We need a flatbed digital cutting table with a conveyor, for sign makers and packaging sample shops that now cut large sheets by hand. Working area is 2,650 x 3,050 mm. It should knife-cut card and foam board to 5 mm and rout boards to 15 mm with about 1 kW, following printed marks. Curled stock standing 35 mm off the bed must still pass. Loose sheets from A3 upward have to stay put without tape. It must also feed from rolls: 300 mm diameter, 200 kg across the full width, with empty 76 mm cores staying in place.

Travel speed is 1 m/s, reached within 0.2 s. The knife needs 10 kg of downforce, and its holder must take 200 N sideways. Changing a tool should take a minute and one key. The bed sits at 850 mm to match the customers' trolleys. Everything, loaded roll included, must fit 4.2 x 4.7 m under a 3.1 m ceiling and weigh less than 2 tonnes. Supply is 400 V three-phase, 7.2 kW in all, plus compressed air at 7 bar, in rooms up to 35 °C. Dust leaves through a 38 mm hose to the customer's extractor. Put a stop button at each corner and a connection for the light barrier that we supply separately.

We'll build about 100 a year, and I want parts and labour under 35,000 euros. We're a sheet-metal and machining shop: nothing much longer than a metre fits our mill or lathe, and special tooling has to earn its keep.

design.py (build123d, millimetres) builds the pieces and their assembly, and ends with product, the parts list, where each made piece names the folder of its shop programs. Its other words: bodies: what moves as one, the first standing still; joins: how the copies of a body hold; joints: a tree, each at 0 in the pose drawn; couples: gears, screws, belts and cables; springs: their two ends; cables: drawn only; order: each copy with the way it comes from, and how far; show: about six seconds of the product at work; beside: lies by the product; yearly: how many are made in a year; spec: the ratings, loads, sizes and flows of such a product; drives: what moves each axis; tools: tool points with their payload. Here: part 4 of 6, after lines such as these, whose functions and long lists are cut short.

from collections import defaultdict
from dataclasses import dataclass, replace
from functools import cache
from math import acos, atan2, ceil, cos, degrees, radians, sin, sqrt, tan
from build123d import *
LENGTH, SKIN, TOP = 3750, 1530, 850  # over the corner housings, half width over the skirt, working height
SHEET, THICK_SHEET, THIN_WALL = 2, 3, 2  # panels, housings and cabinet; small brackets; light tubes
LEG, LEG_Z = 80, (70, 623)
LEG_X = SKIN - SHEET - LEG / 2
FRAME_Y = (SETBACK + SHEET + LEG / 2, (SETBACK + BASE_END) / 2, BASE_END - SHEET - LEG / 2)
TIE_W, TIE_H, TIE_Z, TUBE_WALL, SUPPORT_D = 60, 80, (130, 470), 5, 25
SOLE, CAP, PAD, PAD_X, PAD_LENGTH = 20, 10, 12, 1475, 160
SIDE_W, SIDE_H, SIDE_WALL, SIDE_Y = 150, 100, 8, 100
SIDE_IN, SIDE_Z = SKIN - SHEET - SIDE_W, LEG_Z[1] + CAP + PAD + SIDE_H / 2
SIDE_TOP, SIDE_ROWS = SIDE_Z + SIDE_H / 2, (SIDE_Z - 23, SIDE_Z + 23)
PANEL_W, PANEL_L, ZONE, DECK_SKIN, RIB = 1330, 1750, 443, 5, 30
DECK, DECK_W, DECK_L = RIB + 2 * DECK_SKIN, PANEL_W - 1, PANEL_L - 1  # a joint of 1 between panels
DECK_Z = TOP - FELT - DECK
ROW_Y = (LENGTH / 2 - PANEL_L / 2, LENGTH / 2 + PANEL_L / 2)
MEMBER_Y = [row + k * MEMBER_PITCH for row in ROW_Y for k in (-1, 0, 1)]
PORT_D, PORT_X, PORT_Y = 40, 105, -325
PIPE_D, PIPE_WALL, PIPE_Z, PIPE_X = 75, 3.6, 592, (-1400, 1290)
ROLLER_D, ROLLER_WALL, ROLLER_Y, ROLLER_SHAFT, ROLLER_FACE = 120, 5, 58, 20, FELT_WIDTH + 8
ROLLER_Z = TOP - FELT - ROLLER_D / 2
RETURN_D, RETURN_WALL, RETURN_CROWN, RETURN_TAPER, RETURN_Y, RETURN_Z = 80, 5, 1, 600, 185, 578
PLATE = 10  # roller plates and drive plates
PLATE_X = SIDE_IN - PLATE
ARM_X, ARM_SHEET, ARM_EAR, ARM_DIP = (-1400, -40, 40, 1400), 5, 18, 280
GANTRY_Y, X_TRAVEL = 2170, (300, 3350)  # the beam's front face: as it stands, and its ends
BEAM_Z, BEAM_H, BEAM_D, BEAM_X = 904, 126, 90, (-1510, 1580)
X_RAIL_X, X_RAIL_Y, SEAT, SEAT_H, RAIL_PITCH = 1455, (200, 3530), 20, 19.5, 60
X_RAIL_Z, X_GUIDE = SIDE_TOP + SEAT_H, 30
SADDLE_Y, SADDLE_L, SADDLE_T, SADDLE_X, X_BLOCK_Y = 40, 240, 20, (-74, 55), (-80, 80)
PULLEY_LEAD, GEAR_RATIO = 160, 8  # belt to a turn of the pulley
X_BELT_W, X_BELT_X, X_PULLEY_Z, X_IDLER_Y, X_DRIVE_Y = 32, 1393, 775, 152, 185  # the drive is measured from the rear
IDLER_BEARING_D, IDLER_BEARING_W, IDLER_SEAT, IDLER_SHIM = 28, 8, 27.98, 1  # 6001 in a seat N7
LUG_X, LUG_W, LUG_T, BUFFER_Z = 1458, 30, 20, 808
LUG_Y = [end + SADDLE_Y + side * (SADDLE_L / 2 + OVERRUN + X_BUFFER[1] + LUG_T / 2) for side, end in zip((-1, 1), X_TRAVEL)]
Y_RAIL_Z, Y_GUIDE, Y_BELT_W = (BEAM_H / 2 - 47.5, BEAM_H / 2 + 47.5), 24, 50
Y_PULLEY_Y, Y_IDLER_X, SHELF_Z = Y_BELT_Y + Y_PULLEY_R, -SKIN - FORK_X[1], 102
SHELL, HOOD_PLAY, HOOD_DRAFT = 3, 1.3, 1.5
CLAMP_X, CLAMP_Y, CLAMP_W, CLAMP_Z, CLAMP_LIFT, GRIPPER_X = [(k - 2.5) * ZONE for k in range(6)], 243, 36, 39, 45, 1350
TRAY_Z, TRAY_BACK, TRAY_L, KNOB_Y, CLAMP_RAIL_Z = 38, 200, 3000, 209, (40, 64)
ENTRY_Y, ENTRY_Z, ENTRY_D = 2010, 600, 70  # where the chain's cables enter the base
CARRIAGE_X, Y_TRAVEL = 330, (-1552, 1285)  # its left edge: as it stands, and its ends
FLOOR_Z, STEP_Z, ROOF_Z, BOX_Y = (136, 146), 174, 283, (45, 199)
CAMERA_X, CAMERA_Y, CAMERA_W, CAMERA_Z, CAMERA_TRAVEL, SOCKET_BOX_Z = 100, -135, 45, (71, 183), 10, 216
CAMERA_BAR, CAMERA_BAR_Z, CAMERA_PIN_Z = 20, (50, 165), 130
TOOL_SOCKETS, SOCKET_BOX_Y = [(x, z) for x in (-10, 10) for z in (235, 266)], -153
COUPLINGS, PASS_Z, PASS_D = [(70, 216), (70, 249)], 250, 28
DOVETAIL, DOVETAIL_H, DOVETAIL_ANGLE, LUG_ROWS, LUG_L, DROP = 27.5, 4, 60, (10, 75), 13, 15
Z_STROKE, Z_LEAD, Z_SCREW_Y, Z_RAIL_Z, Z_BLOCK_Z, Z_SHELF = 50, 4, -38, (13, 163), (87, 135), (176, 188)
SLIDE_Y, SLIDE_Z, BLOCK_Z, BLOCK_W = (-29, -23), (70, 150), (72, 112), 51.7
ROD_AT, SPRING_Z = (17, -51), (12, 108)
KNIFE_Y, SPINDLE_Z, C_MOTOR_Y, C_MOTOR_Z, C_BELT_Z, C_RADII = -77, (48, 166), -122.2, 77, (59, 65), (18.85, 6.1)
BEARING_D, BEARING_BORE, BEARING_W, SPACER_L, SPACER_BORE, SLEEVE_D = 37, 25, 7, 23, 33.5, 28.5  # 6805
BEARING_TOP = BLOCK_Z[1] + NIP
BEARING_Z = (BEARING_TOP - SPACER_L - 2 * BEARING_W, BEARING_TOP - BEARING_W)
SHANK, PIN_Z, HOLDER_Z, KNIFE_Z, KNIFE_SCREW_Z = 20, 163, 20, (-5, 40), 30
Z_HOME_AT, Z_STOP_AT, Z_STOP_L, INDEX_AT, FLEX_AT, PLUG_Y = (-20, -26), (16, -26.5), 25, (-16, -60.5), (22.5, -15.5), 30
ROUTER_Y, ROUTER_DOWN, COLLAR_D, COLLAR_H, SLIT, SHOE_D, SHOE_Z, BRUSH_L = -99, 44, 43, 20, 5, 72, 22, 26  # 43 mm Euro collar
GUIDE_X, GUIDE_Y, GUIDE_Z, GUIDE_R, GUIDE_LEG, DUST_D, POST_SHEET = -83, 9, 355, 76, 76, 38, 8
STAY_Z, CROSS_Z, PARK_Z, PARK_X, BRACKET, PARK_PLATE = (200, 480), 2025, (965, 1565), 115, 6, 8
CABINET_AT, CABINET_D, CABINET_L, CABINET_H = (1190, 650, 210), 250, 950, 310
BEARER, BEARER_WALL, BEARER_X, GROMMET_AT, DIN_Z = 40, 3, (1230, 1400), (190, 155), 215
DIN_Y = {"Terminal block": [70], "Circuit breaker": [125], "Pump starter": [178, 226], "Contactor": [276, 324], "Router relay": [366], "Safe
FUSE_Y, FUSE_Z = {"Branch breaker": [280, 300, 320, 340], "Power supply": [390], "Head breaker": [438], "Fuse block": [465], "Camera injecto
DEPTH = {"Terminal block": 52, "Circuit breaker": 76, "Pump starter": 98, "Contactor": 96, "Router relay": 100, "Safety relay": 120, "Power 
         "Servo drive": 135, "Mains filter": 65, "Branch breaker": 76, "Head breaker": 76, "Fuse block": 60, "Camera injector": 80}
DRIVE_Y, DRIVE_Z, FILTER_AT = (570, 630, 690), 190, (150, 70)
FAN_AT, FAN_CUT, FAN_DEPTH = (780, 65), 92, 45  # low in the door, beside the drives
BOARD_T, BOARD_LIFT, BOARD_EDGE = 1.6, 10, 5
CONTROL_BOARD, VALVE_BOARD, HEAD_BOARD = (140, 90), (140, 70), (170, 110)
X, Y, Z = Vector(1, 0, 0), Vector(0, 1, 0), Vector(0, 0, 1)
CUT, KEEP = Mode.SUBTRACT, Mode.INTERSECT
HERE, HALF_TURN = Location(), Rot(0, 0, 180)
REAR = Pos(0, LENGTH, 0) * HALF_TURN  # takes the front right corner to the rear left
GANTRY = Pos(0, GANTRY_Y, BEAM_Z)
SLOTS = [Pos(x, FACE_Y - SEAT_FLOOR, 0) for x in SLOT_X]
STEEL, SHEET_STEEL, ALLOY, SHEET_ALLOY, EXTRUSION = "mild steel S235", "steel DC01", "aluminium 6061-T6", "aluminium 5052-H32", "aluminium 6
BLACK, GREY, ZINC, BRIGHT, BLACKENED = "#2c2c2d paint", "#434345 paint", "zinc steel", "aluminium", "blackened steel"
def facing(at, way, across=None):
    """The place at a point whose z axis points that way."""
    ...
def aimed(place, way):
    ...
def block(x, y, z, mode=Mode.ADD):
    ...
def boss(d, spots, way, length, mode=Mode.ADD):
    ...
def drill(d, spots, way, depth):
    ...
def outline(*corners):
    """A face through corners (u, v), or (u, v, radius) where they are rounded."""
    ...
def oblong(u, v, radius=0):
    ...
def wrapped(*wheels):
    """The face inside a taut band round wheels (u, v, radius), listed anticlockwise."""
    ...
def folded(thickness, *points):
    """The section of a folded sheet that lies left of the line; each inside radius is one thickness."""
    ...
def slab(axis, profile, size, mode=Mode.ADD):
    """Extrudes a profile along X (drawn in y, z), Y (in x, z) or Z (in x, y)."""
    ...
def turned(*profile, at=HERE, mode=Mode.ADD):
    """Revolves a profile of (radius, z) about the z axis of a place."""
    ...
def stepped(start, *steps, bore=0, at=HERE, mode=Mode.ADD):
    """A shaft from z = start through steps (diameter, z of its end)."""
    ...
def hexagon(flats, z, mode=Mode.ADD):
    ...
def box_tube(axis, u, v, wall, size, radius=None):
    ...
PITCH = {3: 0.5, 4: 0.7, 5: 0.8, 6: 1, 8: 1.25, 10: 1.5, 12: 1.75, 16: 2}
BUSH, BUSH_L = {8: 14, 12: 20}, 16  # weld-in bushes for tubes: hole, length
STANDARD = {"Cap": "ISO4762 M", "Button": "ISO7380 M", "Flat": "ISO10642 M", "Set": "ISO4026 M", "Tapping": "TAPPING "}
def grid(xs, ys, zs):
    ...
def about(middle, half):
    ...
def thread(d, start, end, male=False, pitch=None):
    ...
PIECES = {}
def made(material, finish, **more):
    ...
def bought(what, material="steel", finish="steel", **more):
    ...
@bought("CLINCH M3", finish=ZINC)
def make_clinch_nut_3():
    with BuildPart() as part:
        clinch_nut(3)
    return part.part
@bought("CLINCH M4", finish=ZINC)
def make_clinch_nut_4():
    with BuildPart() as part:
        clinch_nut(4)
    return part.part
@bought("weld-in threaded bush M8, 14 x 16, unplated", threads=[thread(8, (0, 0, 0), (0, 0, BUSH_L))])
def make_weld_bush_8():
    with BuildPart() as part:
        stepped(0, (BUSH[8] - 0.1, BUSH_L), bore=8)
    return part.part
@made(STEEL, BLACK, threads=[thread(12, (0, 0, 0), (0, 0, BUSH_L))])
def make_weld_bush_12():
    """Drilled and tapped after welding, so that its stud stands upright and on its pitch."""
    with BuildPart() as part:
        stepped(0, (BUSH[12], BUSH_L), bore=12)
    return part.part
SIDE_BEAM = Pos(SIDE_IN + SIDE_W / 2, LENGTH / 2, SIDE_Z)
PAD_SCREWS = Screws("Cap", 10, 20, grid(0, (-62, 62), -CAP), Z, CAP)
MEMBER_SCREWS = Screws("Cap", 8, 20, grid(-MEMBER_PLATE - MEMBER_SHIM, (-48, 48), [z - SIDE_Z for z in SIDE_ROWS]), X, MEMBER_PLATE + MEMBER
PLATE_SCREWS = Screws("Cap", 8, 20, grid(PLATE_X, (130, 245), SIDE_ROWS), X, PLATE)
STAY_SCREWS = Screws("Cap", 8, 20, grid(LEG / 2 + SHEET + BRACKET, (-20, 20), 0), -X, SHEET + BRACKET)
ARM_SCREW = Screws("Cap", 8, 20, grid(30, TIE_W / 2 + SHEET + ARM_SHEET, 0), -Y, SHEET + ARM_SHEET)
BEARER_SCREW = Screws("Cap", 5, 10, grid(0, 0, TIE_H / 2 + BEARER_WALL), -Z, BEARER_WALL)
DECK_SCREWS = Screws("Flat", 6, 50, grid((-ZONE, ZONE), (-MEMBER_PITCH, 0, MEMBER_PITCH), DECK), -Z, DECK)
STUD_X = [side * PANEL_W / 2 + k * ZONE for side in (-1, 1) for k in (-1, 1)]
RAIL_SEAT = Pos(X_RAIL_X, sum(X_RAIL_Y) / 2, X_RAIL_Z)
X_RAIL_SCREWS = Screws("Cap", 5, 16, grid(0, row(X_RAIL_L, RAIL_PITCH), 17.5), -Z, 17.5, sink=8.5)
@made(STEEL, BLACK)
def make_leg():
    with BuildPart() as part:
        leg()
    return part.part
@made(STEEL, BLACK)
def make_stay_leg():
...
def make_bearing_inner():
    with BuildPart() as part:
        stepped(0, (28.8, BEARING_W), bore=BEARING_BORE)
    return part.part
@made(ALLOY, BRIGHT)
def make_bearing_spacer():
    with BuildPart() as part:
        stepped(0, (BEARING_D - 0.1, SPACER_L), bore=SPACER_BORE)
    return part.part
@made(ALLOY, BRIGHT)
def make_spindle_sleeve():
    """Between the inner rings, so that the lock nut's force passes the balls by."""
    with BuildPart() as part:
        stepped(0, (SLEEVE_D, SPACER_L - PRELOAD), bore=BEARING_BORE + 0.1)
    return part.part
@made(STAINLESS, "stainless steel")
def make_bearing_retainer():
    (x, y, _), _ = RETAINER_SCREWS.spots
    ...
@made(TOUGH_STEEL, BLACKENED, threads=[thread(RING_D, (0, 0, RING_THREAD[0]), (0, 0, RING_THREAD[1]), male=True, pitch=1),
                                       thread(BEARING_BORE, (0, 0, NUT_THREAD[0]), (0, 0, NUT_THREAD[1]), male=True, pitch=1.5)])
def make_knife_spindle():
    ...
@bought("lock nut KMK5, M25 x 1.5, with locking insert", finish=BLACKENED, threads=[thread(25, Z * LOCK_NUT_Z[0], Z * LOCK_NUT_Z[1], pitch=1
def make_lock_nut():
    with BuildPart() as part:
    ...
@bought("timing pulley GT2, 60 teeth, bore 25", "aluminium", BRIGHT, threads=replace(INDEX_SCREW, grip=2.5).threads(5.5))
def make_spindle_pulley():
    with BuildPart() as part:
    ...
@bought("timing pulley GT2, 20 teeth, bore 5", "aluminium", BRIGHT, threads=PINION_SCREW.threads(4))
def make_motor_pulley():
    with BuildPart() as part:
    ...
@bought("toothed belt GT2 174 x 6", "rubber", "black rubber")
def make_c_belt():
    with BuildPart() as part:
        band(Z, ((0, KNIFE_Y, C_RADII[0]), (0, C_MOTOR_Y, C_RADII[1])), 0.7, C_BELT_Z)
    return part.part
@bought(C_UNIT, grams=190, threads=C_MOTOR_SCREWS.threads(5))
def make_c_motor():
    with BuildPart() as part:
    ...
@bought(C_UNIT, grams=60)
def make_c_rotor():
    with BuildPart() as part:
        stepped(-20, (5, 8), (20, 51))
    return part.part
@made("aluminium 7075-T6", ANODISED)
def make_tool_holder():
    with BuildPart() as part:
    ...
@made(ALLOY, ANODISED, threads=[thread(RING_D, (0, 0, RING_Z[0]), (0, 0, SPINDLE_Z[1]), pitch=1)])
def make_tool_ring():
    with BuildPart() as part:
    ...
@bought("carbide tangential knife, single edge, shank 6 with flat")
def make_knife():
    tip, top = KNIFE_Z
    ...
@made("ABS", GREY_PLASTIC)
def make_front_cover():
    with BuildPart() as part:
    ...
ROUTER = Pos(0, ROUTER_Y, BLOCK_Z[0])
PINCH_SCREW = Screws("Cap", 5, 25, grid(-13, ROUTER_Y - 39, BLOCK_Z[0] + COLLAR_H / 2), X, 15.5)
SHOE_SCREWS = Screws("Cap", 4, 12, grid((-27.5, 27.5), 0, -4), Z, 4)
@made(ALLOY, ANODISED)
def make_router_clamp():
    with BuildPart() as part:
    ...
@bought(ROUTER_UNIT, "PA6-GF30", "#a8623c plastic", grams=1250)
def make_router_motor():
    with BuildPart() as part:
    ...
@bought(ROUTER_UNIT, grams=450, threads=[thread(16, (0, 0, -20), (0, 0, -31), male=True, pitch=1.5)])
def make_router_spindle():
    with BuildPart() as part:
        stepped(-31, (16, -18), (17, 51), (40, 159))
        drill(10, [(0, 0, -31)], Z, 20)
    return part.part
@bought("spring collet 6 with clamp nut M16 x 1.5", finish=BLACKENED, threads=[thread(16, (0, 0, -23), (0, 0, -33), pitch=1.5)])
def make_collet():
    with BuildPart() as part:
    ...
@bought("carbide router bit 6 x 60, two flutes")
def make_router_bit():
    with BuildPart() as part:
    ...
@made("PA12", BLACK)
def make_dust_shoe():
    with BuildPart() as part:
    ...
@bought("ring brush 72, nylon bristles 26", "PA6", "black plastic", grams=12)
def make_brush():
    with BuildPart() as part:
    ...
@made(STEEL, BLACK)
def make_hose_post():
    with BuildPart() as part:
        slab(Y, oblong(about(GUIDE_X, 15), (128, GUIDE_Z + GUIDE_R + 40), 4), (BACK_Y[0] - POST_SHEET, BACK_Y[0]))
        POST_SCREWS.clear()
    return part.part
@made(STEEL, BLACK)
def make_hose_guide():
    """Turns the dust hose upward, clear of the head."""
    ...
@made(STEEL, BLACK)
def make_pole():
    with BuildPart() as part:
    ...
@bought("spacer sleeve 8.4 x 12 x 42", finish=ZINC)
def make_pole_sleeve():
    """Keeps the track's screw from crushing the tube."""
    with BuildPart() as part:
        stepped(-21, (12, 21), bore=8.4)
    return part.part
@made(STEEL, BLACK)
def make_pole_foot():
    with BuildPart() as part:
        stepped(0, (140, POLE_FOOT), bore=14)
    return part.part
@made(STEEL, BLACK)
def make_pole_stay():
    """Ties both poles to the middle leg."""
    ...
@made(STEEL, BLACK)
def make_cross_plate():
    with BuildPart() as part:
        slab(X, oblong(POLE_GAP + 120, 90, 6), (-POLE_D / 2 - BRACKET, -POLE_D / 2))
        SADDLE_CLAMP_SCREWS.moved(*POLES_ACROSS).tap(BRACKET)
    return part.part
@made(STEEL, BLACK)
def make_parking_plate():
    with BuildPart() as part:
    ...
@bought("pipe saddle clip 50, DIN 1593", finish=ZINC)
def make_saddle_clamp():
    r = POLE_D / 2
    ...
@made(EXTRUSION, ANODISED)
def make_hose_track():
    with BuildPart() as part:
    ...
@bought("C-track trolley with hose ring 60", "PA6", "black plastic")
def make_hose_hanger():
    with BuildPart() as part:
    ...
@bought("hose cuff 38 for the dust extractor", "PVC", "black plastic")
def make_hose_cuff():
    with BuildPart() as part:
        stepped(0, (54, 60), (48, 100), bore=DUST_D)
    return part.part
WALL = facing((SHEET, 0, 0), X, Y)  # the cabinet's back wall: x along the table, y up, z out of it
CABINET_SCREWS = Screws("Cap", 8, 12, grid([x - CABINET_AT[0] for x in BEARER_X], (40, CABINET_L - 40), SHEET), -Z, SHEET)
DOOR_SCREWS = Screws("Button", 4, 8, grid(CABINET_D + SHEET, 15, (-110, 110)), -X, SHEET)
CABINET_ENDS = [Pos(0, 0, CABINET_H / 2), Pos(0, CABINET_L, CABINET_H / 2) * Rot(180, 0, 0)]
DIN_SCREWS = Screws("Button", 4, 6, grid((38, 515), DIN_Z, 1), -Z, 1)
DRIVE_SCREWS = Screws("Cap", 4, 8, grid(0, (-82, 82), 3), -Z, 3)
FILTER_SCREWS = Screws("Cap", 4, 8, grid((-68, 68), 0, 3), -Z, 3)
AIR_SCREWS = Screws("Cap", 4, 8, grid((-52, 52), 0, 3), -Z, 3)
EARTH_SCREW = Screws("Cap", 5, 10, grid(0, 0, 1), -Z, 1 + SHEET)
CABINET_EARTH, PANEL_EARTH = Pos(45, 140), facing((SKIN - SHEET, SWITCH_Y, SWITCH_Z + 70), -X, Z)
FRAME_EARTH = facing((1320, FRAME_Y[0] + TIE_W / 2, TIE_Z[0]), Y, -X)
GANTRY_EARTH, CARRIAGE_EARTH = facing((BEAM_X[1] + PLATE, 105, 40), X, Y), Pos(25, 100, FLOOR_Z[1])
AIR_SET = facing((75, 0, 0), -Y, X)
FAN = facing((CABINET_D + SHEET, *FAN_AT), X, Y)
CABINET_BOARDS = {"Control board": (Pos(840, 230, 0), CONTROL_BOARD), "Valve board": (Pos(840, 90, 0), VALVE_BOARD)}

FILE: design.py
DIN_RAILS = [(HERE, DIN_Z, DIN_Y), (Pos(210, FUSE_Z - DIN_Z), FUSE_Z, FUSE_Y)]
WALL_SCREWS = [DIN_SCREWS.moved(*[place for place, _, _ in DIN_RAILS]), DRIVE_SCREWS.moved(*[Pos(y, DRIVE_Z) for y in DRIVE_Y]), FILTER_SCREWS.moved(Pos(*FILTER_AT)),
               *[board_screws(size).moved(at) for at, size in CABINET_BOARDS.values()]]


@made(STEEL, BLACK)
def make_cabinet_bearer():
    with BuildPart() as part:
        box_tube(Y, BEARER, BEARER, BEARER_WALL, (FRAME_Y[0] - TIE_W / 2 + 2, FRAME_Y[1] + TIE_W / 2 - 2))
        BEARER_SCREW.moved(*[Pos(0, y, -(TIE_H + BEARER) / 2) for y in FRAME_Y[:2]]).clear()
        CABINET_SCREWS.moved(Pos(CABINET_AT[0] - BEARER_X[0], CABINET_AT[1], BEARER / 2)).seat_bushes(BEARER_WALL)
        drill(11, grid(0, FRAME_Y[:2], BEARER / 2), -Z, BEARER_WALL)  # lets the screw and its key through
    return part.part


@made(SHEET_STEEL, ZINC)
def make_cabinet():
    with BuildPart() as part:
        slab(Y, folded(SHEET, (CABINET_D, CABINET_H), (0, CABINET_H), (0, 0), (CABINET_D, 0)), (0, CABINET_L))
        CABINET_SCREWS.clear()
        EARTH_SCREW.moved(WALL * CABINET_EARTH).clear()
        for screws in WALL_SCREWS:
            screws.moved(WALL).seat_nuts(SHEET)
    return part.part


@made(SHEET_STEEL, ZINC)
def make_cabinet_end():
    with BuildPart() as part:
        slab(Z, folded(SHEET, (SHEET, 0), (CABINET_D, 0), (CABINET_D, 25)), CABINET_H - 2 * SHEET)
        fillet(part.edges().filter_by(Axis.Y).group_by(Axis.X)[0], SHEET + 1)
        drill(ENTRY_D, [(GROMMET_AT[0], 0, 0)], Y, SHEET)
        DOOR_SCREWS.seat_nuts(SHEET)
        AIR_SCREWS.moved(AIR_SET).seat_nuts(SHEET)
    return part.part


@made(SHEET_STEEL, ZINC)
def make_cabinet_door():
    with BuildPart() as part:
        with BuildSketch(Plane.YZ.offset(CABINET_D)):
            with Locations((CABINET_L / 2, CABINET_H / 2)):
                RectangleRounded(CABINET_L, CABINET_H - 2, 3)
                with GridLocations(24, 200, 16, 2):
                    SlotOverall(50, 5, rotation=90, mode=CUT)  # vents
            with Locations(FAN_AT):
                RectangleRounded(FAN_CUT, FAN_CUT, 1, mode=CUT)
        extrude(amount=SHEET)
        DOOR_SCREWS.moved(*CABINET_ENDS).clear()
    return part.part


@bought("filter fan 24 V 4 W, 24 m3/h, with louvre, mat and plug, snaps into a cut-out 92 x 92", "ABS", "grey plastic", grams=180)
def make_filter_fan():
    """Blows into the cabinet; the air leaves by the door's vents."""
    frame, wall, foot, catch = FAN_CUT - 0.6, 1.5, -20, -SHEET - 0.2
    with BuildPart() as part:
        slab(Z, oblong(109, 109, 3), (0, 5))
        slab(Z, oblong(frame, frame, 2), (foot, 0))
        slab(Z, oblong(80, 80, 4), (-FAN_DEPTH, foot))
        block(frame - 2 * wall, frame - 2 * wall, (foot + 2, 2), CUT)
        drill(76, [(0, 0, 0)], -Z, FAN_DEPTH)
        block(80, 5, (-FAN_DEPTH, 3 - FAN_DEPTH))
        stepped(-FAN_DEPTH, (34, foot))  # the motor, on its strut
        with GridLocations(0, 9, 1, 9):
            Box(80, 6, 10, mode=CUT)  # louvre
        block(FAN_CUT, 16, (catch, 0), CUT)
        for side in (-1, 1):
            block(FAN_CUT, about(side * 7, 1), (foot + 2, 0), CUT)  # frees the two tongues
            slab(Y, outline((side * frame / 2, catch), (side * (FAN_CUT / 2 + 0.6), catch), (side * frame / 2, catch - 6)), 12)  # barb
    return part.part


@bought("DIN rail TS 35 x 7.5, EN 60715", finish=ZINC)
def make_din_rail():
    half = [(13.5, 0), (13.5, 6.5), (17.5, 6.5), (17.5, 7.5), (12.5, 7.5), (12.5, 1)]
    with BuildPart() as part:
        slab(X, outline(*[(DIN_Z + u, v) for u, v in half], *[(DIN_Z - u, v) for u, v in half[::-1]]), (30, 525))
        DIN_SCREWS.clear()
    return part.part


def rail_device(width, height, depth):
    """A housing with terminal shoulders, and the clip that grips a 35 mm rail."""
    block(width, height, (4, 0.7 * depth))
    block(width, 0.55 * height, (4, depth))
    block(width, 35, (6.5, 7.5), CUT)
    block(width, 33.6, (4, 6.5), CUT)


@bought("terminal blocks 6 mm2 for L1, L2, L3, N and earth, with rail clip", "PA6", "grey plastic", grams=150)
def make_terminal_block():
    with BuildPart() as part:
        rail_device(50, 60, DEPTH["Terminal block"])
    return part.part


@bought("circuit breaker (fuse) 400 V C25, 3 poles, with rail clip", "PA6", "white plastic", grams=380)
def make_circuit_breaker():
    with BuildPart() as part:
        rail_device(54, 85, DEPTH["Circuit breaker"])
    return part.part


@bought("circuit breaker (fuse) 230 V C10, 1 pole, with rail clip", "PA6", "white plastic", grams=125)
def make_branch_breaker():
    with BuildPart() as part:
        rail_device(18, 85, DEPTH["Branch breaker"])
    return part.part


@bought("circuit breaker (fuse) 24 V DC 20 A, 1 pole, with rail clip", "PA6", "white plastic", grams=125)
def make_head_breaker():
    with BuildPart() as part:
        rail_device(18, 85, DEPTH["Head breaker"])
    return part.part


@bought("Ethernet power injector IEEE 802.3af, input 24 V, with rail clip", "PA6", "grey plastic", grams=150)
def make_camera_injector():
    with BuildPart() as part:
        rail_device(25, 95, DEPTH["Camera injector"])
    return part.part


@bought("fuse terminals 24 V with blade fuses 4 A, 1 A and 1 A, with rail clip", "PA6", "grey plastic", grams=60)
def make_fuse_block():
    with BuildPart() as part:
        rail_device(25, 70, DEPTH["Fuse block"])
    return part.part


@bought("motor starter 400 V: contactor with overload relay 4 to 6 A, coil 24 V, with rail clip", "PA6", "grey plastic", grams=480)
def make_pump_starter():
    with BuildPart() as part:
        rail_device(45, 125, DEPTH["Pump starter"])
    return part.part


@bought("contactor 400 V 25 A with mirror contact, coil 24 V, with rail clip", "PA6", "grey plastic", grams=350)
def make_contactor():
    with BuildPart() as part:
        rail_device(45, 78, DEPTH["Contactor"])
    return part.part


@bought("solid-state relay 230 V 10 A, input 24 V, with rail clip", "PA6", "grey plastic", grams=200)
def make_router_relay():
    with BuildPart() as part:
        rail_device(22.5, 90, DEPTH["Router relay"])
    return part.part


@bought("safety relay 24 V, two channels, inputs for stop buttons and light barrier, monitored manual reset, instant and delayed contacts 6 A, with rail clip",
        "PA6", "yellow plastic", grams=350)
def make_safety_relay():
    with BuildPart() as part:
        rail_device(45, 100, DEPTH["Safety relay"])
    return part.part


@bought("power supply 230 V to 24 V 20 A, 30 A for 4 s, with rail clip", "aluminium", BRIGHT, grams=1200)
def make_power_supply():
    with BuildPart() as part:
        rail_device(65, 125, DEPTH["Power supply"])
    return part.part


@bought("servo drive 230 V, 2.8 A, 8.5 A peak, CANopen, quick stop, safe torque off and braking resistor", "ABS", "black plastic", grams=1000)
def make_servo_drive():
    with BuildPart() as part:
        block(45, 178, (0, 3))
        block(45, 150, (3, DEPTH["Servo drive"]))
        with Locations((22.5, 0, 45)), Locations(*grid(0, 0, range(-32, 33, 8))):
            Box(24, 150, 5, mode=CUT)  # heat sink
        DRIVE_SCREWS.clear()
    return part.part


@bought("mains filter 400 V 30 A, three phases and neutral", finish=ZINC, grams=1100)
def make_mains_filter():
    with BuildPart() as part:
        block(150, 60, (0, 3))
        block(120, 60, (3, DEPTH["Mains filter"]))
        FILTER_SCREWS.clear()
    return part.part


@bought("air set: filter, regulator 7 bar, 24 V dump valve, oiler for one outlet and block of 24 V solenoid valves, inlet for 10 mm tube", "aluminium", BRIGHT, grams=900)
def make_air_set():
    with BuildPart() as part:
        block(120, 44, (0, 3))
        block(88, 44, (3, 48))
        boss(36, [(-22, -50, 26)], Y, 150)  # knob and bowl
        boss(34, [(-22, 0, 48)], Z, 14)  # gauge
        AIR_SCREWS.clear()
    return part.part


@bought("CEE plug 400 V 32 A, three phases, neutral and earth", "PA6", "red plastic", grams=290)
def make_mains_plug():
    with BuildPart() as part:
        turned((0, 0), (14, 0), (18, 30), (34, 70), (34, 125), (30, 125), (30, 165), (26, 165), (26, 130), (0, 130))
    return part.part


@bought("ring terminal M5 for the earth wire", "copper", ZINC)
def make_earth_lug():
    with BuildPart() as part:
        slab(Z, wrapped((0, 0, 5), (0, 14, 3)), (0, 1))
        block(5, (9, 18), (0, 5))
        EARTH_SCREW.clear()
    return part.part


@bought("ISO4032 M5", finish=ZINC)
def make_earth_nut():
    with BuildPart() as part:
        hexagon(8, (0, 4.7))
        Hole(5 / 2)
    return part.part


@bought("hexagon spacer M3 x 10, male and female", "brass", "brass", threads=[thread(3, (0, 0, 0), (0, 0, -5), male=True), thread(3, (0, 0, BOARD_LIFT), (0, 0, 3))])
def make_board_spacer():
    with BuildPart() as part:
        hexagon(5.5, (0, BOARD_LIFT))
        stepped(-5, (3, 0))
        drill(3, [(0, 0, 3)], Z, BOARD_LIFT)
    return part.part


def bare_board(size):
    slab(Z, oblong(*size), (0, BOARD_T))
    drill(3.2, board_holes(size), Z, BOARD_T)


@made("FR4", "green")
def make_control_board():
    with BuildPart() as part:
        bare_board(CONTROL_BOARD)
    return part.part


@made("FR4", "green")
def make_valve_board():
    with BuildPart() as part:
        bare_board(VALVE_BOARD)
    return part.part


@made("FR4", "green")
def make_head_board():
    with BuildPart() as part:
        bare_board(HEAD_BOARD)
    return part.part


# ======== Assembly: where each copy goes, on which body, and in what order

AT, BODIES, JOINS, ORDER = defaultdict(list), defaultdict(list), [], []
JOINTS, COUPLES, DRIVES, SPRINGS, TOOLS = [], [], [], [], []

@dataclass
class Fitter:
    """Puts pieces on one body, measuring from one datum. A way is the side that a piece comes from."""
    steps: list
    datum: Location
    body: str = "frame"

    def at(self, place=HERE, body=None):
        return Fitter(self.steps, self.datum * place, body or self.body)

    def point(self, *spot):
        return list((self.datum * Pos(*spot)).position)

    def way(self, way):
        return [round(v, 6) for v in aimed(self.datum, way)]

    def copy(self, piece, place=HERE, body=None):
        AT[piece].append(self.datum * place)
        name = f"{piece}-{len(AT[piece])}"
        BODIES[body or self.body].append(name)
        return name

    def step(self, names, way, travel=60, **more):
        self.steps.append({"put": list(names), "from": self.way(way), "travel": travel, **more})
        return names

    def put(self, piece, place=HERE, way=Z, travel=60, **joins):
        """One copy; weld=[...], glue=[...] and the like name what it is joined to."""
        name, = self.step([self.copy(piece, place)], way, travel)
        JOINS.extend([name, other, how] for how, others in joins.items() for other in others)
        return name

    def put_all(self, piece, places, way=Z, travel=60, **more):
        return self.step([self.copy(piece, place) for place in places], way, travel, **more)

    def thread_in(self, piece, place=HERE):
        self.steps.append({"put": [name := self.copy(piece, place)], "in_place": "threaded"})
        return name

    def screw(self, *patterns, lift=2, **more):
        for s in patterns:
            piece = f"{s.kind} screw {s.d}x{s.length}"
            PIECES[piece] = {"bought": f"{STANDARD[s.kind]}{s.d}x{s.length}", "finish": BLACKENED}
            names = self.put_all(piece, [facing(Vector(spot) + s.way * s.sink, -s.way) for spot in s.spots], -s.way, s.length + s.sink + lift, **more)
        return names

    def clinch(self, host, sheet, *patterns):
        """Presses a nut into the back of the sheet for each screw."""
        for s in patterns:
            nuts = self.put_all(f"Clinch nut {s.d}", [facing(mouth + s.way * sheet, s.way) for mouth in s.mouths()], s.way, 10)
            JOINS.extend([nut, host, "press"] for nut in nuts)

    def bush(self, host, d, spots, way):
        JOINS.extend([bush, host, "weld"] for bush in self.put_all(f"Weld bush {d}", [facing(spot, way) for spot in spots], -way, BUSH_L + 4))

    def bench(self, name, way=Z, travel=60, path=None):
        """A unit that is built aside, and then comes in as one."""
        AT["@" + name].append(self.datum)
        name, steps = f"{name} {len(AT['@' + name])}", []
        move = {"path": [self.way(leg) for leg in path]} if path else {"from": self.way(way), "travel": travel}
        self.steps.extend([{"group": name, "steps": steps}, {"put": ["@" + name], **move}])
        return Fitter(steps, self.datum, self.body)

    def joint(self, name, kind="hinge", axis=Z, **more):
        """A new body that moves on this one, at the datum."""
        JOINTS.append({"name": name, "type": kind, "on": self.body, "moves": name, "at": self.point(0, 0, 0), "axis": self.way(axis), **more})
        return self.at(body=name)


def drive(joint, by, rated, peak, speed):
    DRIVES.append({"joint": joint, "by": list(by), "rated": rated, "peak": peak, "speed": speed, "brake": False})


def couple(follows, leader, *between, **more):
    COUPLES.append({"follows": follows, "drive": leader, **({"between": list(between)} if between else {}), **more})


def build_frame(frame, lower, upper, right_leg):
    frame = frame.bench("frame")
    legs = [frame.put("Leg", HALF_TURN * Pos(LEG_X, 0, 0))]
    ties = [frame.put(piece, Pos(0, 0, z), X, weld=legs) for piece, z in zip((lower, upper), TIE_Z)]
    legs.append(frame.put(right_leg, Pos(LEG_X, 0, 0), X, weld=ties))
    if right_leg == "Stay leg":
        frame.bush(legs[1], 8, STAY_SCREWS.moved(*[Pos(LEG_X, 0, z) for z in STAY_Z]).mouths(), -X)
    if lower == "Rear tie":
        for bar, z in zip(ties, TIE_Z):
            frame.bush(bar, 8, ARM_SCREW.moved(*[Pos(x, 0, z) for x in ARM_X]).mouths(), -Y)
    frame.put("Felt support", Pos(0, 0, TIE_Z[1] + (TIE_H + SUPPORT_D) / 2), weld=ties[1:])
    for side, post in zip((HALF_TURN, HERE), legs):
        frame.put("Leg cap", side * Pos(PAD_X, 0, LEG_Z[1] + CAP), weld=[post])
        frame.put("Sole plate", side * Pos(LEG_X, 0, LEG_Z[0]), -Z, weld=[post])
    for x in (-LEG_X, LEG_X):
        foot = frame.at(Pos(x, 0, 0)).bench("foot", -Z)
        foot.put("Levelling foot")
        foot.put("Foot nut", Pos(0, 0, LEG_Z[0] - SOLE - 14.8), Z, 80)


def build_base(table):
    for y, pieces in zip(FRAME_Y, (("Lower tie", "Upper tie", "Leg"), ("Lower tie", "Upper tie", "Stay leg"), ("Rear tie", "Rear tie", "Leg"))):
        build_frame(table.at(Pos(0, y, 0)), *pieces)
    bond(table.at(FRAME_EARTH))
    build_cabinet(table)
    for side in (-1, 1):
        weldment, pads = table.bench("side beam"), [Pos(side * PAD_X, y, LEG_Z[1] + CAP) for y in FRAME_Y]
        beam = [weldment.put("Side beam", SIDE_BEAM if side > 0 else REAR * SIDE_BEAM)]
        weldment.put("Rail seat", Pos((side - 1) * X_RAIL_X, 0, 0) * RAIL_SEAT, weld=beam)
        for pad in pads:
            weldment.put("Beam pad", pad, -Z, weld=beam)
        for y in LUG_Y:
            weldment.put("Stop lug", Pos(side * LUG_X, y, 0), weld=beam)
        table.screw(PAD_SCREWS.moved(*pads))
    for y in MEMBER_Y:
        across, ends = table.at(Pos(0, y, SIDE_Z)), [turn * Pos(SIDE_IN, 0, 0) for turn in (HERE, HALF_TURN)]
        weldment = across.bench("cross member", Z, 200)
        member = weldment.put("Cross member")
        weldment.bush(member, 12, grid(STUD_X, 0, SIDE_H / 2), -Z)
        for end in ends:
            weldment.at(end).put("Member plate", HERE, X, weld=[member])
        across.put_all("Member shim", ends, Y, 130)
        across.screw(*[MEMBER_SCREWS.moved(end) for end in ends])
    table.put_all("Stud nut", map(Pos, grid(STUD_X, MEMBER_Y, SIDE_TOP)))
    table.put_all("Levelling stud", map(Pos, grid(STUD_X, MEMBER_Y, DECK_Z)))


def fit_board(wall, piece, size):
    wall.put_all("Board spacer", map(Pos, board_holes(size)), Z, 20)
    wall.put(piece, Pos(0, 0, BOARD_LIFT))
    wall.screw(board_screws(size).moved(Pos(0, 0, BOARD_LIFT + BOARD_T)))


def bond(metal):
    metal.put("Earth lug")
    metal.screw(EARTH_SCREW)


def fit_earth(wall):
    bond(wall)
    wall.put("Earth nut", facing((0, 0, -SHEET), -Z), -Z, 20)


def build_cabinet(table):
    for x in BEARER_X:
        weldment = table.bench("bearer")
        bearer = weldment.put("Cabinet bearer", Pos(x, 0, CABINET_AT[2] - BEARER / 2))
        weldment.bush(bearer, 8, [spot for spot in CABINET_SCREWS.moved(Pos(CABINET_AT)).mouths() if abs(spot.X - x) < 1], -Z)
    table.screw(BEARER_SCREW.moved(*map(Pos, grid(BEARER_X, FRAME_Y[:2], TIE_Z[0]))), lift=BEARER)
    place = table.at(Pos(CABINET_AT))
    cabinet = place.bench("cabinet", Z, 400)
    shell = cabinet.put("Cabinet")
    for end in CABINET_ENDS:
        side = cabinet.at(end)
        side.clinch(side.put("Cabinet end", HERE, -Y, weld=[shell]), SHEET, DOOR_SCREWS, AIR_SCREWS.moved(AIR_SET))
    cabinet.at(WALL).clinch(shell, SHEET, *WALL_SCREWS)
    for end in CABINET_ENDS:
        cabinet.at(end * facing((GROMMET_AT[0], 0, 0), -Y)).put("Grommet")
    air = cabinet.at(CABINET_ENDS[1] * AIR_SET)
    air.put("Air set")
    air.screw(AIR_SCREWS)
    wall = cabinet.at(WALL)
    fit_earth(wall.at(CABINET_EARTH))
    for at, z, devices in DIN_RAILS:
        rail = wall.put("Din rail", at, Z, 260)
        wall.screw(DIN_SCREWS.moved(at), lift=20)
        for piece, places in devices.items():
            for y in places:
                wall.put(piece, Pos(y, z), Z, 260, snap=[rail])
    for piece, screws, places in (("Servo drive", DRIVE_SCREWS, [Pos(y, DRIVE_Z) for y in DRIVE_Y]), ("Mains filter", FILTER_SCREWS, [Pos(*FILTER_AT)])):
        wall.put_all(piece, places, Z, 260)
        wall.screw(screws.moved(*places))
    for piece, (at, size) in CABINET_BOARDS.items():
        fit_board(wall.at(at), piece, size)
    place.screw(CABINET_SCREWS)
    door = place.put("Cabinet door", HERE, X)
    place.screw(DOOR_SCREWS.moved(*CABINET_ENDS))
    place.put("Filter fan", FAN, X, snap=[door])


def build_deck(table):
    for y in ROW_Y:
        valves = []
        for x in about(0, PANEL_W / 2):
            place = table.at(Pos(x, y, DECK_Z))
            panel = place.bench("deck panel", Z, 300)
            bottom = [panel.put("Deck bottom")]
            layout = {"Zone rib": grid((*about(0, (DECK_W - RIB) / 2), *about(0, ZONE / 2)), 0, DECK / 2), "End rib": grid(0, about(0, (DECK_L - RIB) / 2), DECK / 2),
                      "Middle rib": grid((-ZONE, 0, ZONE), 0, DECK / 2)}
            ribs = [rib for piece, spots in layout.items() for rib in panel.put_all(piece, map(Pos, spots))]
            JOINS.extend([rib, *bottom, "glue"] for rib in ribs)
            JOINS.extend([rib, end, "glue"] for rib in ribs[:4] for end in ribs[4:6])  # seals each zone from the next
            panel.put("Deck top", glue=ribs)
            valves += panel.put_all("Zone valve", map(Pos, PORTS), -Z)
            panel.screw(VALVE_SCREWS.moved(*map(Pos, PORTS)))
            place.screw(DECK_SCREWS)
        manifold = table.at(Pos(0, y + PORT_Y, PIPE_Z)).bench("manifold", -Z, 20)
        pipe = [manifold.put("Manifold", glue=valves)]
        manifold.put("Pipe cap", facing((PIPE_X[1], 0, 0), X), X, glue=pipe)
        manifold.put("Pipe elbow", Pos(PIPE_X[0], 0, 0), -X, glue=pipe)


def fit_drive(flange, name, piece, screws, end):
    """Servo, gearbox and keyed pulley with its outer bearing; gives the pulley and the motor's two parts."""
    wheel, rotor = flange.joint(name + " pulley"), flange.at(SERVO).joint(name + " rotor")
    unit = flange.bench("drive", -Z)
    _, output, sun = unit.step([unit.copy("Gearbox"), wheel.copy("Gearbox output"), rotor.copy("Gearbox input")], Z)
    motor = unit.step([unit.copy("Servo motor", SERVO), rotor.copy("Servo rotor")], X)
    JOINS.append([motor[1], sun, "clamp"])
    unit.screw(SERVO_SCREWS.moved(SERVO))
    unit.at(SERVO, rotor.body).screw(HUB_SCREW)
    flange.screw(screws)
    wheel.put("Key", HERE, X, 10)
    hub, seat = wheel.bench("pulley", Z, 35), Pos(0, 0, end - IDLER_BEARING_W)
    driven = hub.put(piece)
    outer, _ = hub.step([wheel.copy("Idler outer ring", seat), flange.copy("Idler inner ring", seat)], Z, 20)
    JOINS.append([outer, driven, "press"])
    wheel.screw(PULLEY_SCREW)
    couple(rotor.body, wheel.body, sun, output, ratio=GEAR_RATIO, unit=True)
    return driven, motor


def fit_support(flange, piece, screws, end):
    support = flange.bench("pulley support", Z, 20)
    support.put("Support pin", Pos(0, 0, end - IDLER_BEARING_W), press=[support.put(piece)])
    flange.screw(screws)


def fit_idler(fork, name, axis, belt):
    unit = fork.bench("idler wheel", Y)
    turning = unit.joint(name + " idler")
    wheel = turning.put(axis + " idler")
    for second, face in enumerate(idler_faces(belt)):
        seat = face * Pos(0, 0, -IDLER_BEARING_W)
        if second:
            unit.at(seat).put(axis + " idler sleeve", Pos(0, 0, -between_bearings(belt)))
        outer, _ = unit.at(seat).step([turning.copy("Idler outer ring", seat), unit.copy("Idler inner ring", seat)], Z, 20)
        JOINS.append([outer, wheel, "press"])
    fork.put_all("Idler shim", idler_faces(belt), Y)
    fork.put(axis + " idler axle", HERE, Z, 90)
    fork.screw(tension_screws(belt))
    return wheel


def build_end(end, name, plate):
    """Both rollers of one end between their plates, with the X idlers (front) or the X drives (rear)."""
    unit, sides, wheels = end.bench(name + " end", -Y, 300), {}, {}
    back = unit.at(Pos(0, RETURN_Y, RETURN_Z))
    lower, _ = back.step([back.joint(name + " return roller", axis=X).copy("Return roller"), back.copy("Return shaft")], Z)
    roller = unit.at(Pos(0, ROLLER_Y, ROLLER_Z)).joint(name + " roller", axis=X)
    weldment = roller.bench("roller")
    shaft = [weldment.put("Roller shaft")]
    discs = [weldment.put("Roller disc", Pos(side * (ROLLER_FACE - PLATE - 6) / 2, 0, 0), X * side, weld=shaft) for side in (-1, 1)]
    upper = weldment.put("Roller tube", HERE, X, 2 * SKIN, weld=discs)
    for side in (-1, 1):
        weldment.put("Roller flange", Pos(side * (ROLLER_FACE + SHEET) / 2, 0, 0), X * side, weld=[upper])
        cheek = unit.at(Pos(side * (PLATE_X + PLATE / 2) - PLATE / 2, 0, 0))
        cheek.put(plate, HERE, X * side)
        cheek.screw(TAKE_UP_SCREW)
        outward = lambda place: unit.at(facing((side * (PLATE_X + place.position.X), place.position.Y, place.position.Z), X * side, aimed(place, X)))
        label = "X right" if unit.way(X)[0] * side > 0 else "X left"
        if name == "rear":
            wheels[label] = fit_drive(outward(X_DRIVE), label, "X pulley", GEARBOX_SCREWS, X_PULLEY_END)
            fit_support(outward(X_SUPPORT), "X pulley support", X_SUPPORT_SCREWS, X_PULLEY_END)
        else:
            fork = outward(X_IDLER).bench("idler")
            fork.put("X idler fork")
            wheels[label] = fit_idler(fork, label, "X", X_BELT_W)
            outward(X_IDLER).screw(X_FORK_SCREWS)
            home = outward(X_HOME)
            switch = home.bench("home switch", Z, 30)
            switch.put("X home switch")
            switch.put("Switch nut")
            home.put("Switch nut", facing((0, 0, -PLATE), -Z), -Z, 20)
        bearing = outward(ROLLER_BEARING)
        bearing.step([bearing.copy("Flange bearing"), bearing.copy("Bearing insert", body=roller.body)], Z)
        bearing.screw(BEARING_SCREWS)
        bearing.at(body=roller.body).screw(INSERT_SCREW)
    end.screw(PLATE_SCREWS, leftward(PLATE_SCREWS))
    return upper, lower, wheels


def leftward(screws):
    """The same screws on the other side."""
    return replace(screws, spots=[Vector(-x, y, z) for x, y, z in screws.spots], way=Vector(-screws.way.X, screws.way.Y, screws.way.Z))


def build_gantry(table):
    """Gives the gantry and the carriage, and the belt clamps of X."""
    gantry = table.at(GANTRY).joint("X", "slide", Y, range=[y - GANTRY_Y for y in X_TRAVEL])
    carriage = gantry.at(Pos(CARRIAGE_X, 0, 0)).joint("Y", "slide", X, range=[x - CARRIAGE_X for x in Y_TRAVEL])
    clamps = {}
    for label, side, end, piece in (("X left", -1, OTHER_END, "Left upright"), ("X right", 1, HERE, "Right upright")):
        seat, saddle = table.at(Pos((side - 1) * X_RAIL_X, 0, 0) * RAIL_SEAT), gantry.at(end * SADDLE)
        _, *blocks = seat.step([seat.copy("X rail"), *[saddle.copy("X block", Pos(0, y, -X_GUIDE)) for y in X_BLOCK_Y]], Z, 30)
        seat.screw(replace(X_RAIL_SCREWS, spots=[spot for spot in X_RAIL_SCREWS.spots if spot.Y < 0]))
        seat.screw(replace(X_RAIL_SCREWS, spots=[spot for spot in X_RAIL_SCREWS.spots if spot.Y > 0]), aside={name: seat.way(-Y * 500) for name in blocks})
        for y, way in zip(LUG_Y, (Y, -Y)):
            table.put("Buffer", facing(Vector(side * LUG_X, y, BUFFER_Z) + way * LUG_T / 2, way), way)
        unit = saddle.bench("saddle", path=[Z * 6, X * 160])
        plate = unit.put("Saddle")
        clamps[label] = unit.put("X belt clamp", X_CLAMP, -Z)
        unit.screw(X_CLAMP_SCREWS.moved(X_CLAMP))
        for pin in UPRIGHT_PINS:
            unit.put("Dowel", facing(pin, -X), X, press=[plate])
        unit.put(piece, (end * SADDLE).inverse(), X)
        unit.screw(UPRIGHT_SCREWS)
        saddle.screw(X_BLOCK_SCREWS.moved(*[Pos(0, y, 0) for y in X_BLOCK_Y]))
    beam = gantry.bench("beam", Z, 200)
    beam.put("Beam")
    for rail, blocks in zip(Y_RAILS, (Y_BLOCKS[:2], Y_BLOCKS[2:])):
        beam.put_all("Nut bar", [rail * place for place in NUT_BARS], X, BEAM_X[1] - BEAM_X[0])
        beam.put("Y rail", rail, -Y)
        beam.screw(Y_RAIL_SCREWS.moved(rail))
        beam.step([carriage.copy("Y block", place) for place in blocks], X, BEAM_X[1] - CARRIAGE_X)  # off their arbors, over the rail's end
    gantry.put_all("Cradle washer", [facing(spot, -Y) for spot in CRADLE_SCREWS.spots], Y)
    gantry.screw(LEFT_END_SCREWS, CRADLE_SCREWS)
    gantry.put("Home switch", Y_HOME)
    gantry.put("Switch nut", Y_HOME * facing((0, 0, -PLATE), -Z, X), -Z, 20)
    build_clamps(gantry.bench("clamp rail", Y))
    gantry.screw(TRAY_SCREWS)
    end = gantry.bench("beam end", X)
    end.put("Beam end plate")
    end.put("Drive shelf", Y_DRIVE, X)
    end.screw(DRIVE_SHELF_SCREWS)
    end.put("Y buffer", RIGHT_BUFFER, -X)
    bond(end.at(GANTRY_EARTH))
    under_support, *others = RIGHT_END_SCREWS.spots
    gantry.screw(replace(RIGHT_END_SCREWS, spots=others))
    driven, motor = fit_drive(gantry.at(Y_DRIVE), "Y", "Y pulley", Y_GEARBOX_SCREWS, Y_PULLEY_END)
    fit_support(gantry.at(Y_DRIVE), "Y pulley support", Y_SUPPORT_SCREWS, Y_PULLEY_END)
    gantry.screw(replace(RIGHT_END_SCREWS, spots=[under_support]))
    gantry.put("Y idler fork", Y_IDLER, -X)
    gantry.screw(Y_FORK_SCREWS.moved(Y_IDLER))
    idler = fit_idler(gantry.at(Y_IDLER), "Y", "Y", Y_BELT_W)
    clamp = build_carriage(carriage)
    belt = gantry.thread_in("Y belt", Pos(0, Y_PULLEY_Y, BEAM_H / 2))
    couple("Y pulley", "Y", driven, clamp, belt=belt, ratio=-360 / PULLEY_LEAD)
    couple("Y idler", "Y pulley", idler, driven, belt=belt)
    drive("Y", motor, 375, 550, 1000)  # 1.27 N m x 8 x 0.94 on a pitch radius of 25.5; the drive limits the peak
    gantry.put("Pulley guard", HERE, X, 100)
    gantry.screw(GUARD_SCREWS)
    gantry.put("Chain bracket", Pos(SKIN, 0, 0), X)
    gantry.screw(CHAIN_BRACKET_SCREWS)
    gantry.put("Chain end", X_CHAIN_END, -Y)
    gantry.screw(CHAIN_END_SCREWS.moved(X_CHAIN_END))
    gantry.put_all("Chain nut", [facing(mouth + Y * THICK_SHEET, Y) for mouth in CHAIN_END_SCREWS.moved(X_CHAIN_END).mouths()], Y, 20)
    for piece, way, screws in (("Right hood", X, HOOD_SCREWS), ("Left hood", -X, [CAP_SCREWS])):
        gantry.put(piece, HERE, way, 120)
        gantry.screw(*screws, lift=90)
    return gantry, carriage, clamps


def build_clamps(rail):
    rail.put("Y chain tray")
    rail.put("Chain anchor", Y_ANCHOR, Z, 70)
    rail.screw(ANCHOR_SCREWS.moved(Y_ANCHOR), lift=70)
    for k, x in enumerate(sorted([*CLAMP_X, -GRIPPER_X, GRIPPER_X])):
        grips = abs(x) == GRIPPER_X
        name = f"gripper {'left' if x < 0 else 'right'}" if grips else f"clamp {k}"
        place = rail.at(Pos(x, 0, 0))
        unit = place.bench("clamp", X, TRAY_L / 2 - x + CLAMP_W)
        unit.put("Gripper body" if grips else "Clamp body")
        rod = unit.at(Pos(0, CLAMP_Y, FOOT_Z)).joint(name, "slide", range=[-CLAMP_LIFT, 0])
        drive(name, unit.step([unit.copy("Clamp cylinder", Pos(0, CLAMP_Y, CLAMP_Z)), rod.copy("Clamp rod")], Z), 170, 200, 200)  # 6 and 7 bar, less the spring
        rod.put("Clamp foot", HERE, -Z, 20)
        if grips:
            unit.put("Gripper jaw", Pos(0, JAW_Y, 0) * (HERE if x > 0 else HALF_TURN), X * (x / GRIPPER_X))
            unit.screw(JAW_SCREWS if x > 0 else leftward(JAW_SCREWS))
        place.put("Clamp knob", Pos(0, KNOB_Y, CLAMP_RAIL_Z[1]))


def build_carriage(carriage):
    unit = carriage.bench("carriage", -Y, 260)
    unit.put("Carriage plate")
    unit.put("Belt block", Y_CLAMP, Y)
    clamp = unit.put("Y belt clamp", Y_CLAMP, Y)
    unit.put("Carriage floor", HERE, Y)
    unit.screw(Y_CLAMP_SCREWS.moved(Y_CLAMP), FLOOR_SCREWS)
    carriage.screw(Y_BLOCK_SCREWS.moved(*Y_BLOCKS))
    place = carriage.at(Pos(LEFT_BUFFER.position))
    stop = place.bench("left buffer", -X, 120)
    stop.put("Buffer block")
    stop.put("Y buffer", facing((0, 0, 0), -X), -X)
    place.screw(BUFFER_BLOCK_SCREWS)
    carriage.put_all("Dovetail seat", SLOTS, -Y)
    carriage.screw(SEAT_SCREWS.moved(*SLOTS))
    fit_board(carriage.at(HEAD_BOARD_AT), "Head board", HEAD_BOARD)
    bond(carriage.at(CARRIAGE_EARTH))
    ledge, sockets = carriage.bench("socket ledge"), [slot * SOCKET for slot in SLOTS]
    ledge.put("Socket ledge")
    ledge.put_all("Module socket", sockets, -Z)
    ledge.screw(SOCKET_SCREWS.moved(*sockets))
    carriage.screw(*STEP_SCREWS)
    housing = carriage.bench("carriage housing", Z, 160)
    shell = [housing.put("Carriage housing")]
    housing.put("Housing front", Pos(0, BOX_Y[0], 0), -Y, weld=shell)
    housing.put("Housing back", Pos(0, BOX_Y[1] - SHEET, 0), Y, weld=shell)
    for y, z in COUPLINGS[::-1]:
        housing.put("Air coupling", facing((0, y, z), -X), -X)
        housing.put("Coupling nut", facing((SHEET, y, z), X), X, 20)
    housing.put("Chain end", Y_CHAIN_END, -X)
    housing.screw(CHAIN_END_SCREWS.moved(Y_CHAIN_END))
    housing.put_all("Chain nut", [facing(mouth + X * SHEET, X) for mouth in CHAIN_END_SCREWS.moved(Y_CHAIN_END).mouths()], X, 20)
    housing.put("Cable bush", facing((CAMERA_X, BOX_Y[0] + SHEET, PASS_Z), Y), Y, 20)
    carriage.screw(*BOX_SCREWS)
    build_camera(carriage.at(CAMERA))
    return clamp


def build_camera(unit):
    housing = unit.put("Camera housing", HERE, -Y)
    JOINS.extend([insert, housing, "press"] for insert in unit.put_all("Plunger insert", PLUNGERS, X, 12))  # melted in
    unit.screw(CAMERA_SCREWS)
    slide = unit.at(Pos(0, CAMERA_Y, 0)).joint("camera", "slide", range=[-CAMERA_TRAVEL, CAMERA_TRAVEL])
    turns = 360 * CAMERA_TRAVEL / PITCH[8]
    bar = slide.put("Camera slide", HERE, -Z, 100)
    slide.put("Camera", Pos(0, 0, CAMERA_BAR_Z[0]), -Z, 20)
    unit.screw(CAMERA_PIN)
    unit.put_all("Slide plunger", PLUNGERS, X, 16)
    knob = unit.at(Pos(0, CAMERA_Y, CAMERA_Z[1])).joint("camera knob", range=[-turns, turns]).put("Camera knob")
    couple("camera", "camera knob", bar, knob, ratio=-PITCH[8] / 360)
    box = unit.bench("socket box")
    box.put("Socket box")
    box.put_all("Tool socket", TOOL_PLUGS, -Y)
    box.put("Router socket", ROUTER_PLUG, -Y)
    box.put_all("Socket ring", [facing((x, SOCKET_BOX_Y + SHELL + 1, z), Y) for x, z in TOOL_SOCKETS], Y, 200)
    unit.screw(*SOCKET_BOX_SCREWS)

def build_z_unit(module, name, plate, piece, spring, down):
    """Back plate, rail, ball screw drive and lifting spring; gives the slide. A parked module has no name: it is unplugged, and its axes count as fixed."""
    slide = (module.joint("Z " + name, "slide", range=[down - Z_STROKE, down]) if name else module).at(Pos(0, 0, -down))
    spindle = module.at(Z_MOTOR).joint(f"Z {name} screw") if name else module.at(Z_MOTOR)
    module.put(plate)
    module.put("Z rail", Z_RAIL, -Y)
    module.screw(Z_RAIL_SCREWS.moved(Z_RAIL))
    slide.put_all("Z block", Z_BLOCKS, -Z, Z_RAIL_L)  # off their arbors, over the rail's end
    slide.put("Slide plate", HERE, -Y)
    slide.screw(Z_BLOCK_SCREWS.moved(*Z_BLOCKS))
    module.put("Module plug", HERE, Y)
    module.screw(PLUG_SCREWS)
    unit = module.bench("Z drive", -Y)
    motor, screw, nut = unit.step([module.copy("Z motor", Z_MOTOR), spindle.copy("Z screw"), slide.copy("Z nut", Z_NUT)], Z)
    shelf = unit.put("Motor shelf", HERE, -Y)
    unit.screw(Z_MOTOR_SCREWS.moved(Z_MOTOR))
    unit.put("Z stop", facing((*Z_STOP_AT, Z_SHELF[0]), -Z, X), -Z, 10)
    unit.put("Barrel sensor", Pos(*Z_HOME_AT, Z_SHELF[0] - Z_STOP_L + 0.3), glue=[shelf])
    mover = unit.at(Pos(0, 0, -down), slide.body)
    carrier = mover.put(piece, HERE, -Z, 120)
    mover.screw(NUT_SCREWS.moved(Z_NUT))
    module.screw(Z_SHELF_SCREWS)
    slide.screw(SLIDE_SCREWS, lift=-SLIDE_Y[1])
    foot = module.bench("spring foot", -Z, 110)
    foot.put("Spring rod", Pos(*ROD_AT, 3), press=[foot.put("Spring foot")])
    coil = foot.put(spring, Pos(*ROD_AT, SPRING_Z[0]), Z, 100)
    module.screw(FOOT_SCREWS)
    if name:
        SPRINGS.append({"copy": coil, "from": [module.body, module.point(*ROD_AT, SPRING_Z[0])], "to": [slide.body, slide.point(*ROD_AT, SPRING_Z[1])]})
        couple(spindle.body, slide.body, screw, nut, ratio=-360 / Z_LEAD, unit=True)
        drive(slide.body, (motor, screw), 127, 300, 200)  # 0.09 N m at 2.5 A and 0.22 at 6 A, on a lead of 4 at 90%, 3000 rpm
    return slide, carrier


def hang_in(seat, name):
    return seat.bench(name, path=[Z * DROP, -Y * 80])


def fit_rear_cover(module):
    cover = module.bench("rear cover", Z, 140)
    cover.put("Rear cover")
    cover.put("Cover tie", facing(COVER_TIE, X, Y), -Z, 110)
    cover.screw(*TIE_SCREWS)
    module.screw(*REAR_COVER_SCREWS)


def build_tangential_module(seat, works):
    module = hang_in(seat, "tangential module")
    slide, housing = build_z_unit(module, "knife" if works else None, "Module plate", "Spindle block", "Knife spring", 0)
    axis = slide.at(KNIFE)
    spindle, rotor = (axis.joint("C"), slide.at(C_MOTOR).joint("C rotor")) if works else (axis, slide.at(C_MOTOR))
    cartridge = axis.bench("spindle", Z, 80)
    turning = cartridge.at(body=spindle.body)
    shaft = turning.put("Knife spindle")
    for second, z in enumerate(BEARING_Z[::-1]):
        if second:
            turning.put("Spindle sleeve", Pos(0, 0, z + BEARING_W), -Z, 70)
            cartridge.put("Bearing spacer", Pos(0, 0, z + BEARING_W), -Z, 70)
        _, ring = cartridge.step([axis.copy("Bearing outer", Pos(0, 0, z)), turning.copy("Bearing inner", Pos(0, 0, z))], -Z, 70)
        JOINS.append([ring, shaft, "press"])
    axis.put("Bearing retainer", Pos(0, 0, BEARING_TOP), Z, 70)
    axis.screw(RETAINER_SCREWS.moved(Pos(0, 0, BEARING_TOP)))
    slide.put("Barrel sensor", Pos(*INDEX_AT, BLOCK_Z[0]), glue=[housing])
    wheel = spindle.put("Spindle pulley", HERE, -Z)
    spindle.put("Lock nut", HERE, -Z)
    spindle.screw(INDEX_SCREW)
    motor = slide.step([slide.copy("C motor", C_MOTOR), rotor.copy("C rotor")], Z)
    slide.screw(C_MOTOR_SCREWS.moved(C_MOTOR))
    pinion = rotor.put("Motor pulley", Pos(0, 0, -C_MOTOR_Z), -Z)
    rotor.screw(PINION_SCREW.moved(Pos(0, 0, -C_MOTOR_Z)))
    belt = slide.thread_in("C belt")
    tool = spindle.bench("tool", Z, 180)
    tool.put("Tool pin", facing((3, 0, PIN_Z), X), X, press=[tool.put("Tool holder")])
    knife = tool.put("Knife", HERE, -Z)
    tool.screw(KNIFE_SCREW)
    spindle.put("Tool ring")
    slide.put("Front cover", HERE, -Y, 140)
    slide.screw(*FRONT_COVER_SCREWS)
    fit_rear_cover(module)
    seat.screw(LOCK_SCREW)
    if works:
        couple("C rotor", "C", pinion, wheel, belt=belt)
        drive("C", motor, 0.26, 1.0, 1800)  # 0.09 N m at 2.5 A and 0.36 at 10 A, through 60 : 20
        TOOLS.append({"on": knife, "at": spindle.point(0, 0, KNIFE_Z[0]), "payload_kg": 10})


def build_router_module(seat):
    module = hang_in(seat, "router module")
    slide, clamp = build_z_unit(module, "router", "Router plate", "Router clamp", "Router spring", ROUTER_DOWN)
    fit_rear_cover(module)
    post = module.bench("hose post", path=[-Y * 10, Z * 200])
    post.put("Hose guide", Pos(GUIDE_X, GUIDE_Y, GUIDE_Z), Y, weld=[post.put("Hose post")])
    module.screw(POST_SCREWS)
    collar = slide.at(ROUTER)
    spindle = collar.joint("spindle")
    motor = collar.step([collar.copy("Router motor"), spindle.copy("Router spindle")], Z, 90)
    JOINS.append([motor[0], clamp, "clamp"])
    slide.screw(PINCH_SCREW)
    bit = spindle.put("Router bit", HERE, -Z, clamp=[spindle.put("Collet", HERE, -Z)])
    shoe = collar.put("Dust shoe", HERE, -Z, 90)
    collar.screw(SHOE_SCREWS)
    collar.put("Brush", Pos(0, 0, SHOE_Z - BLOCK_Z[0]), -Z, glue=[shoe])
    seat.screw(LOCK_SCREW.moved(NEXT_SLOT))
    drive("spindle", motor, 0.24, 0.45, 150000)  # 620 W at the collet, 25000 rpm
    TOOLS.append({"on": bit, "at": spindle.point(0, 0, -76), "payload_kg": 2})
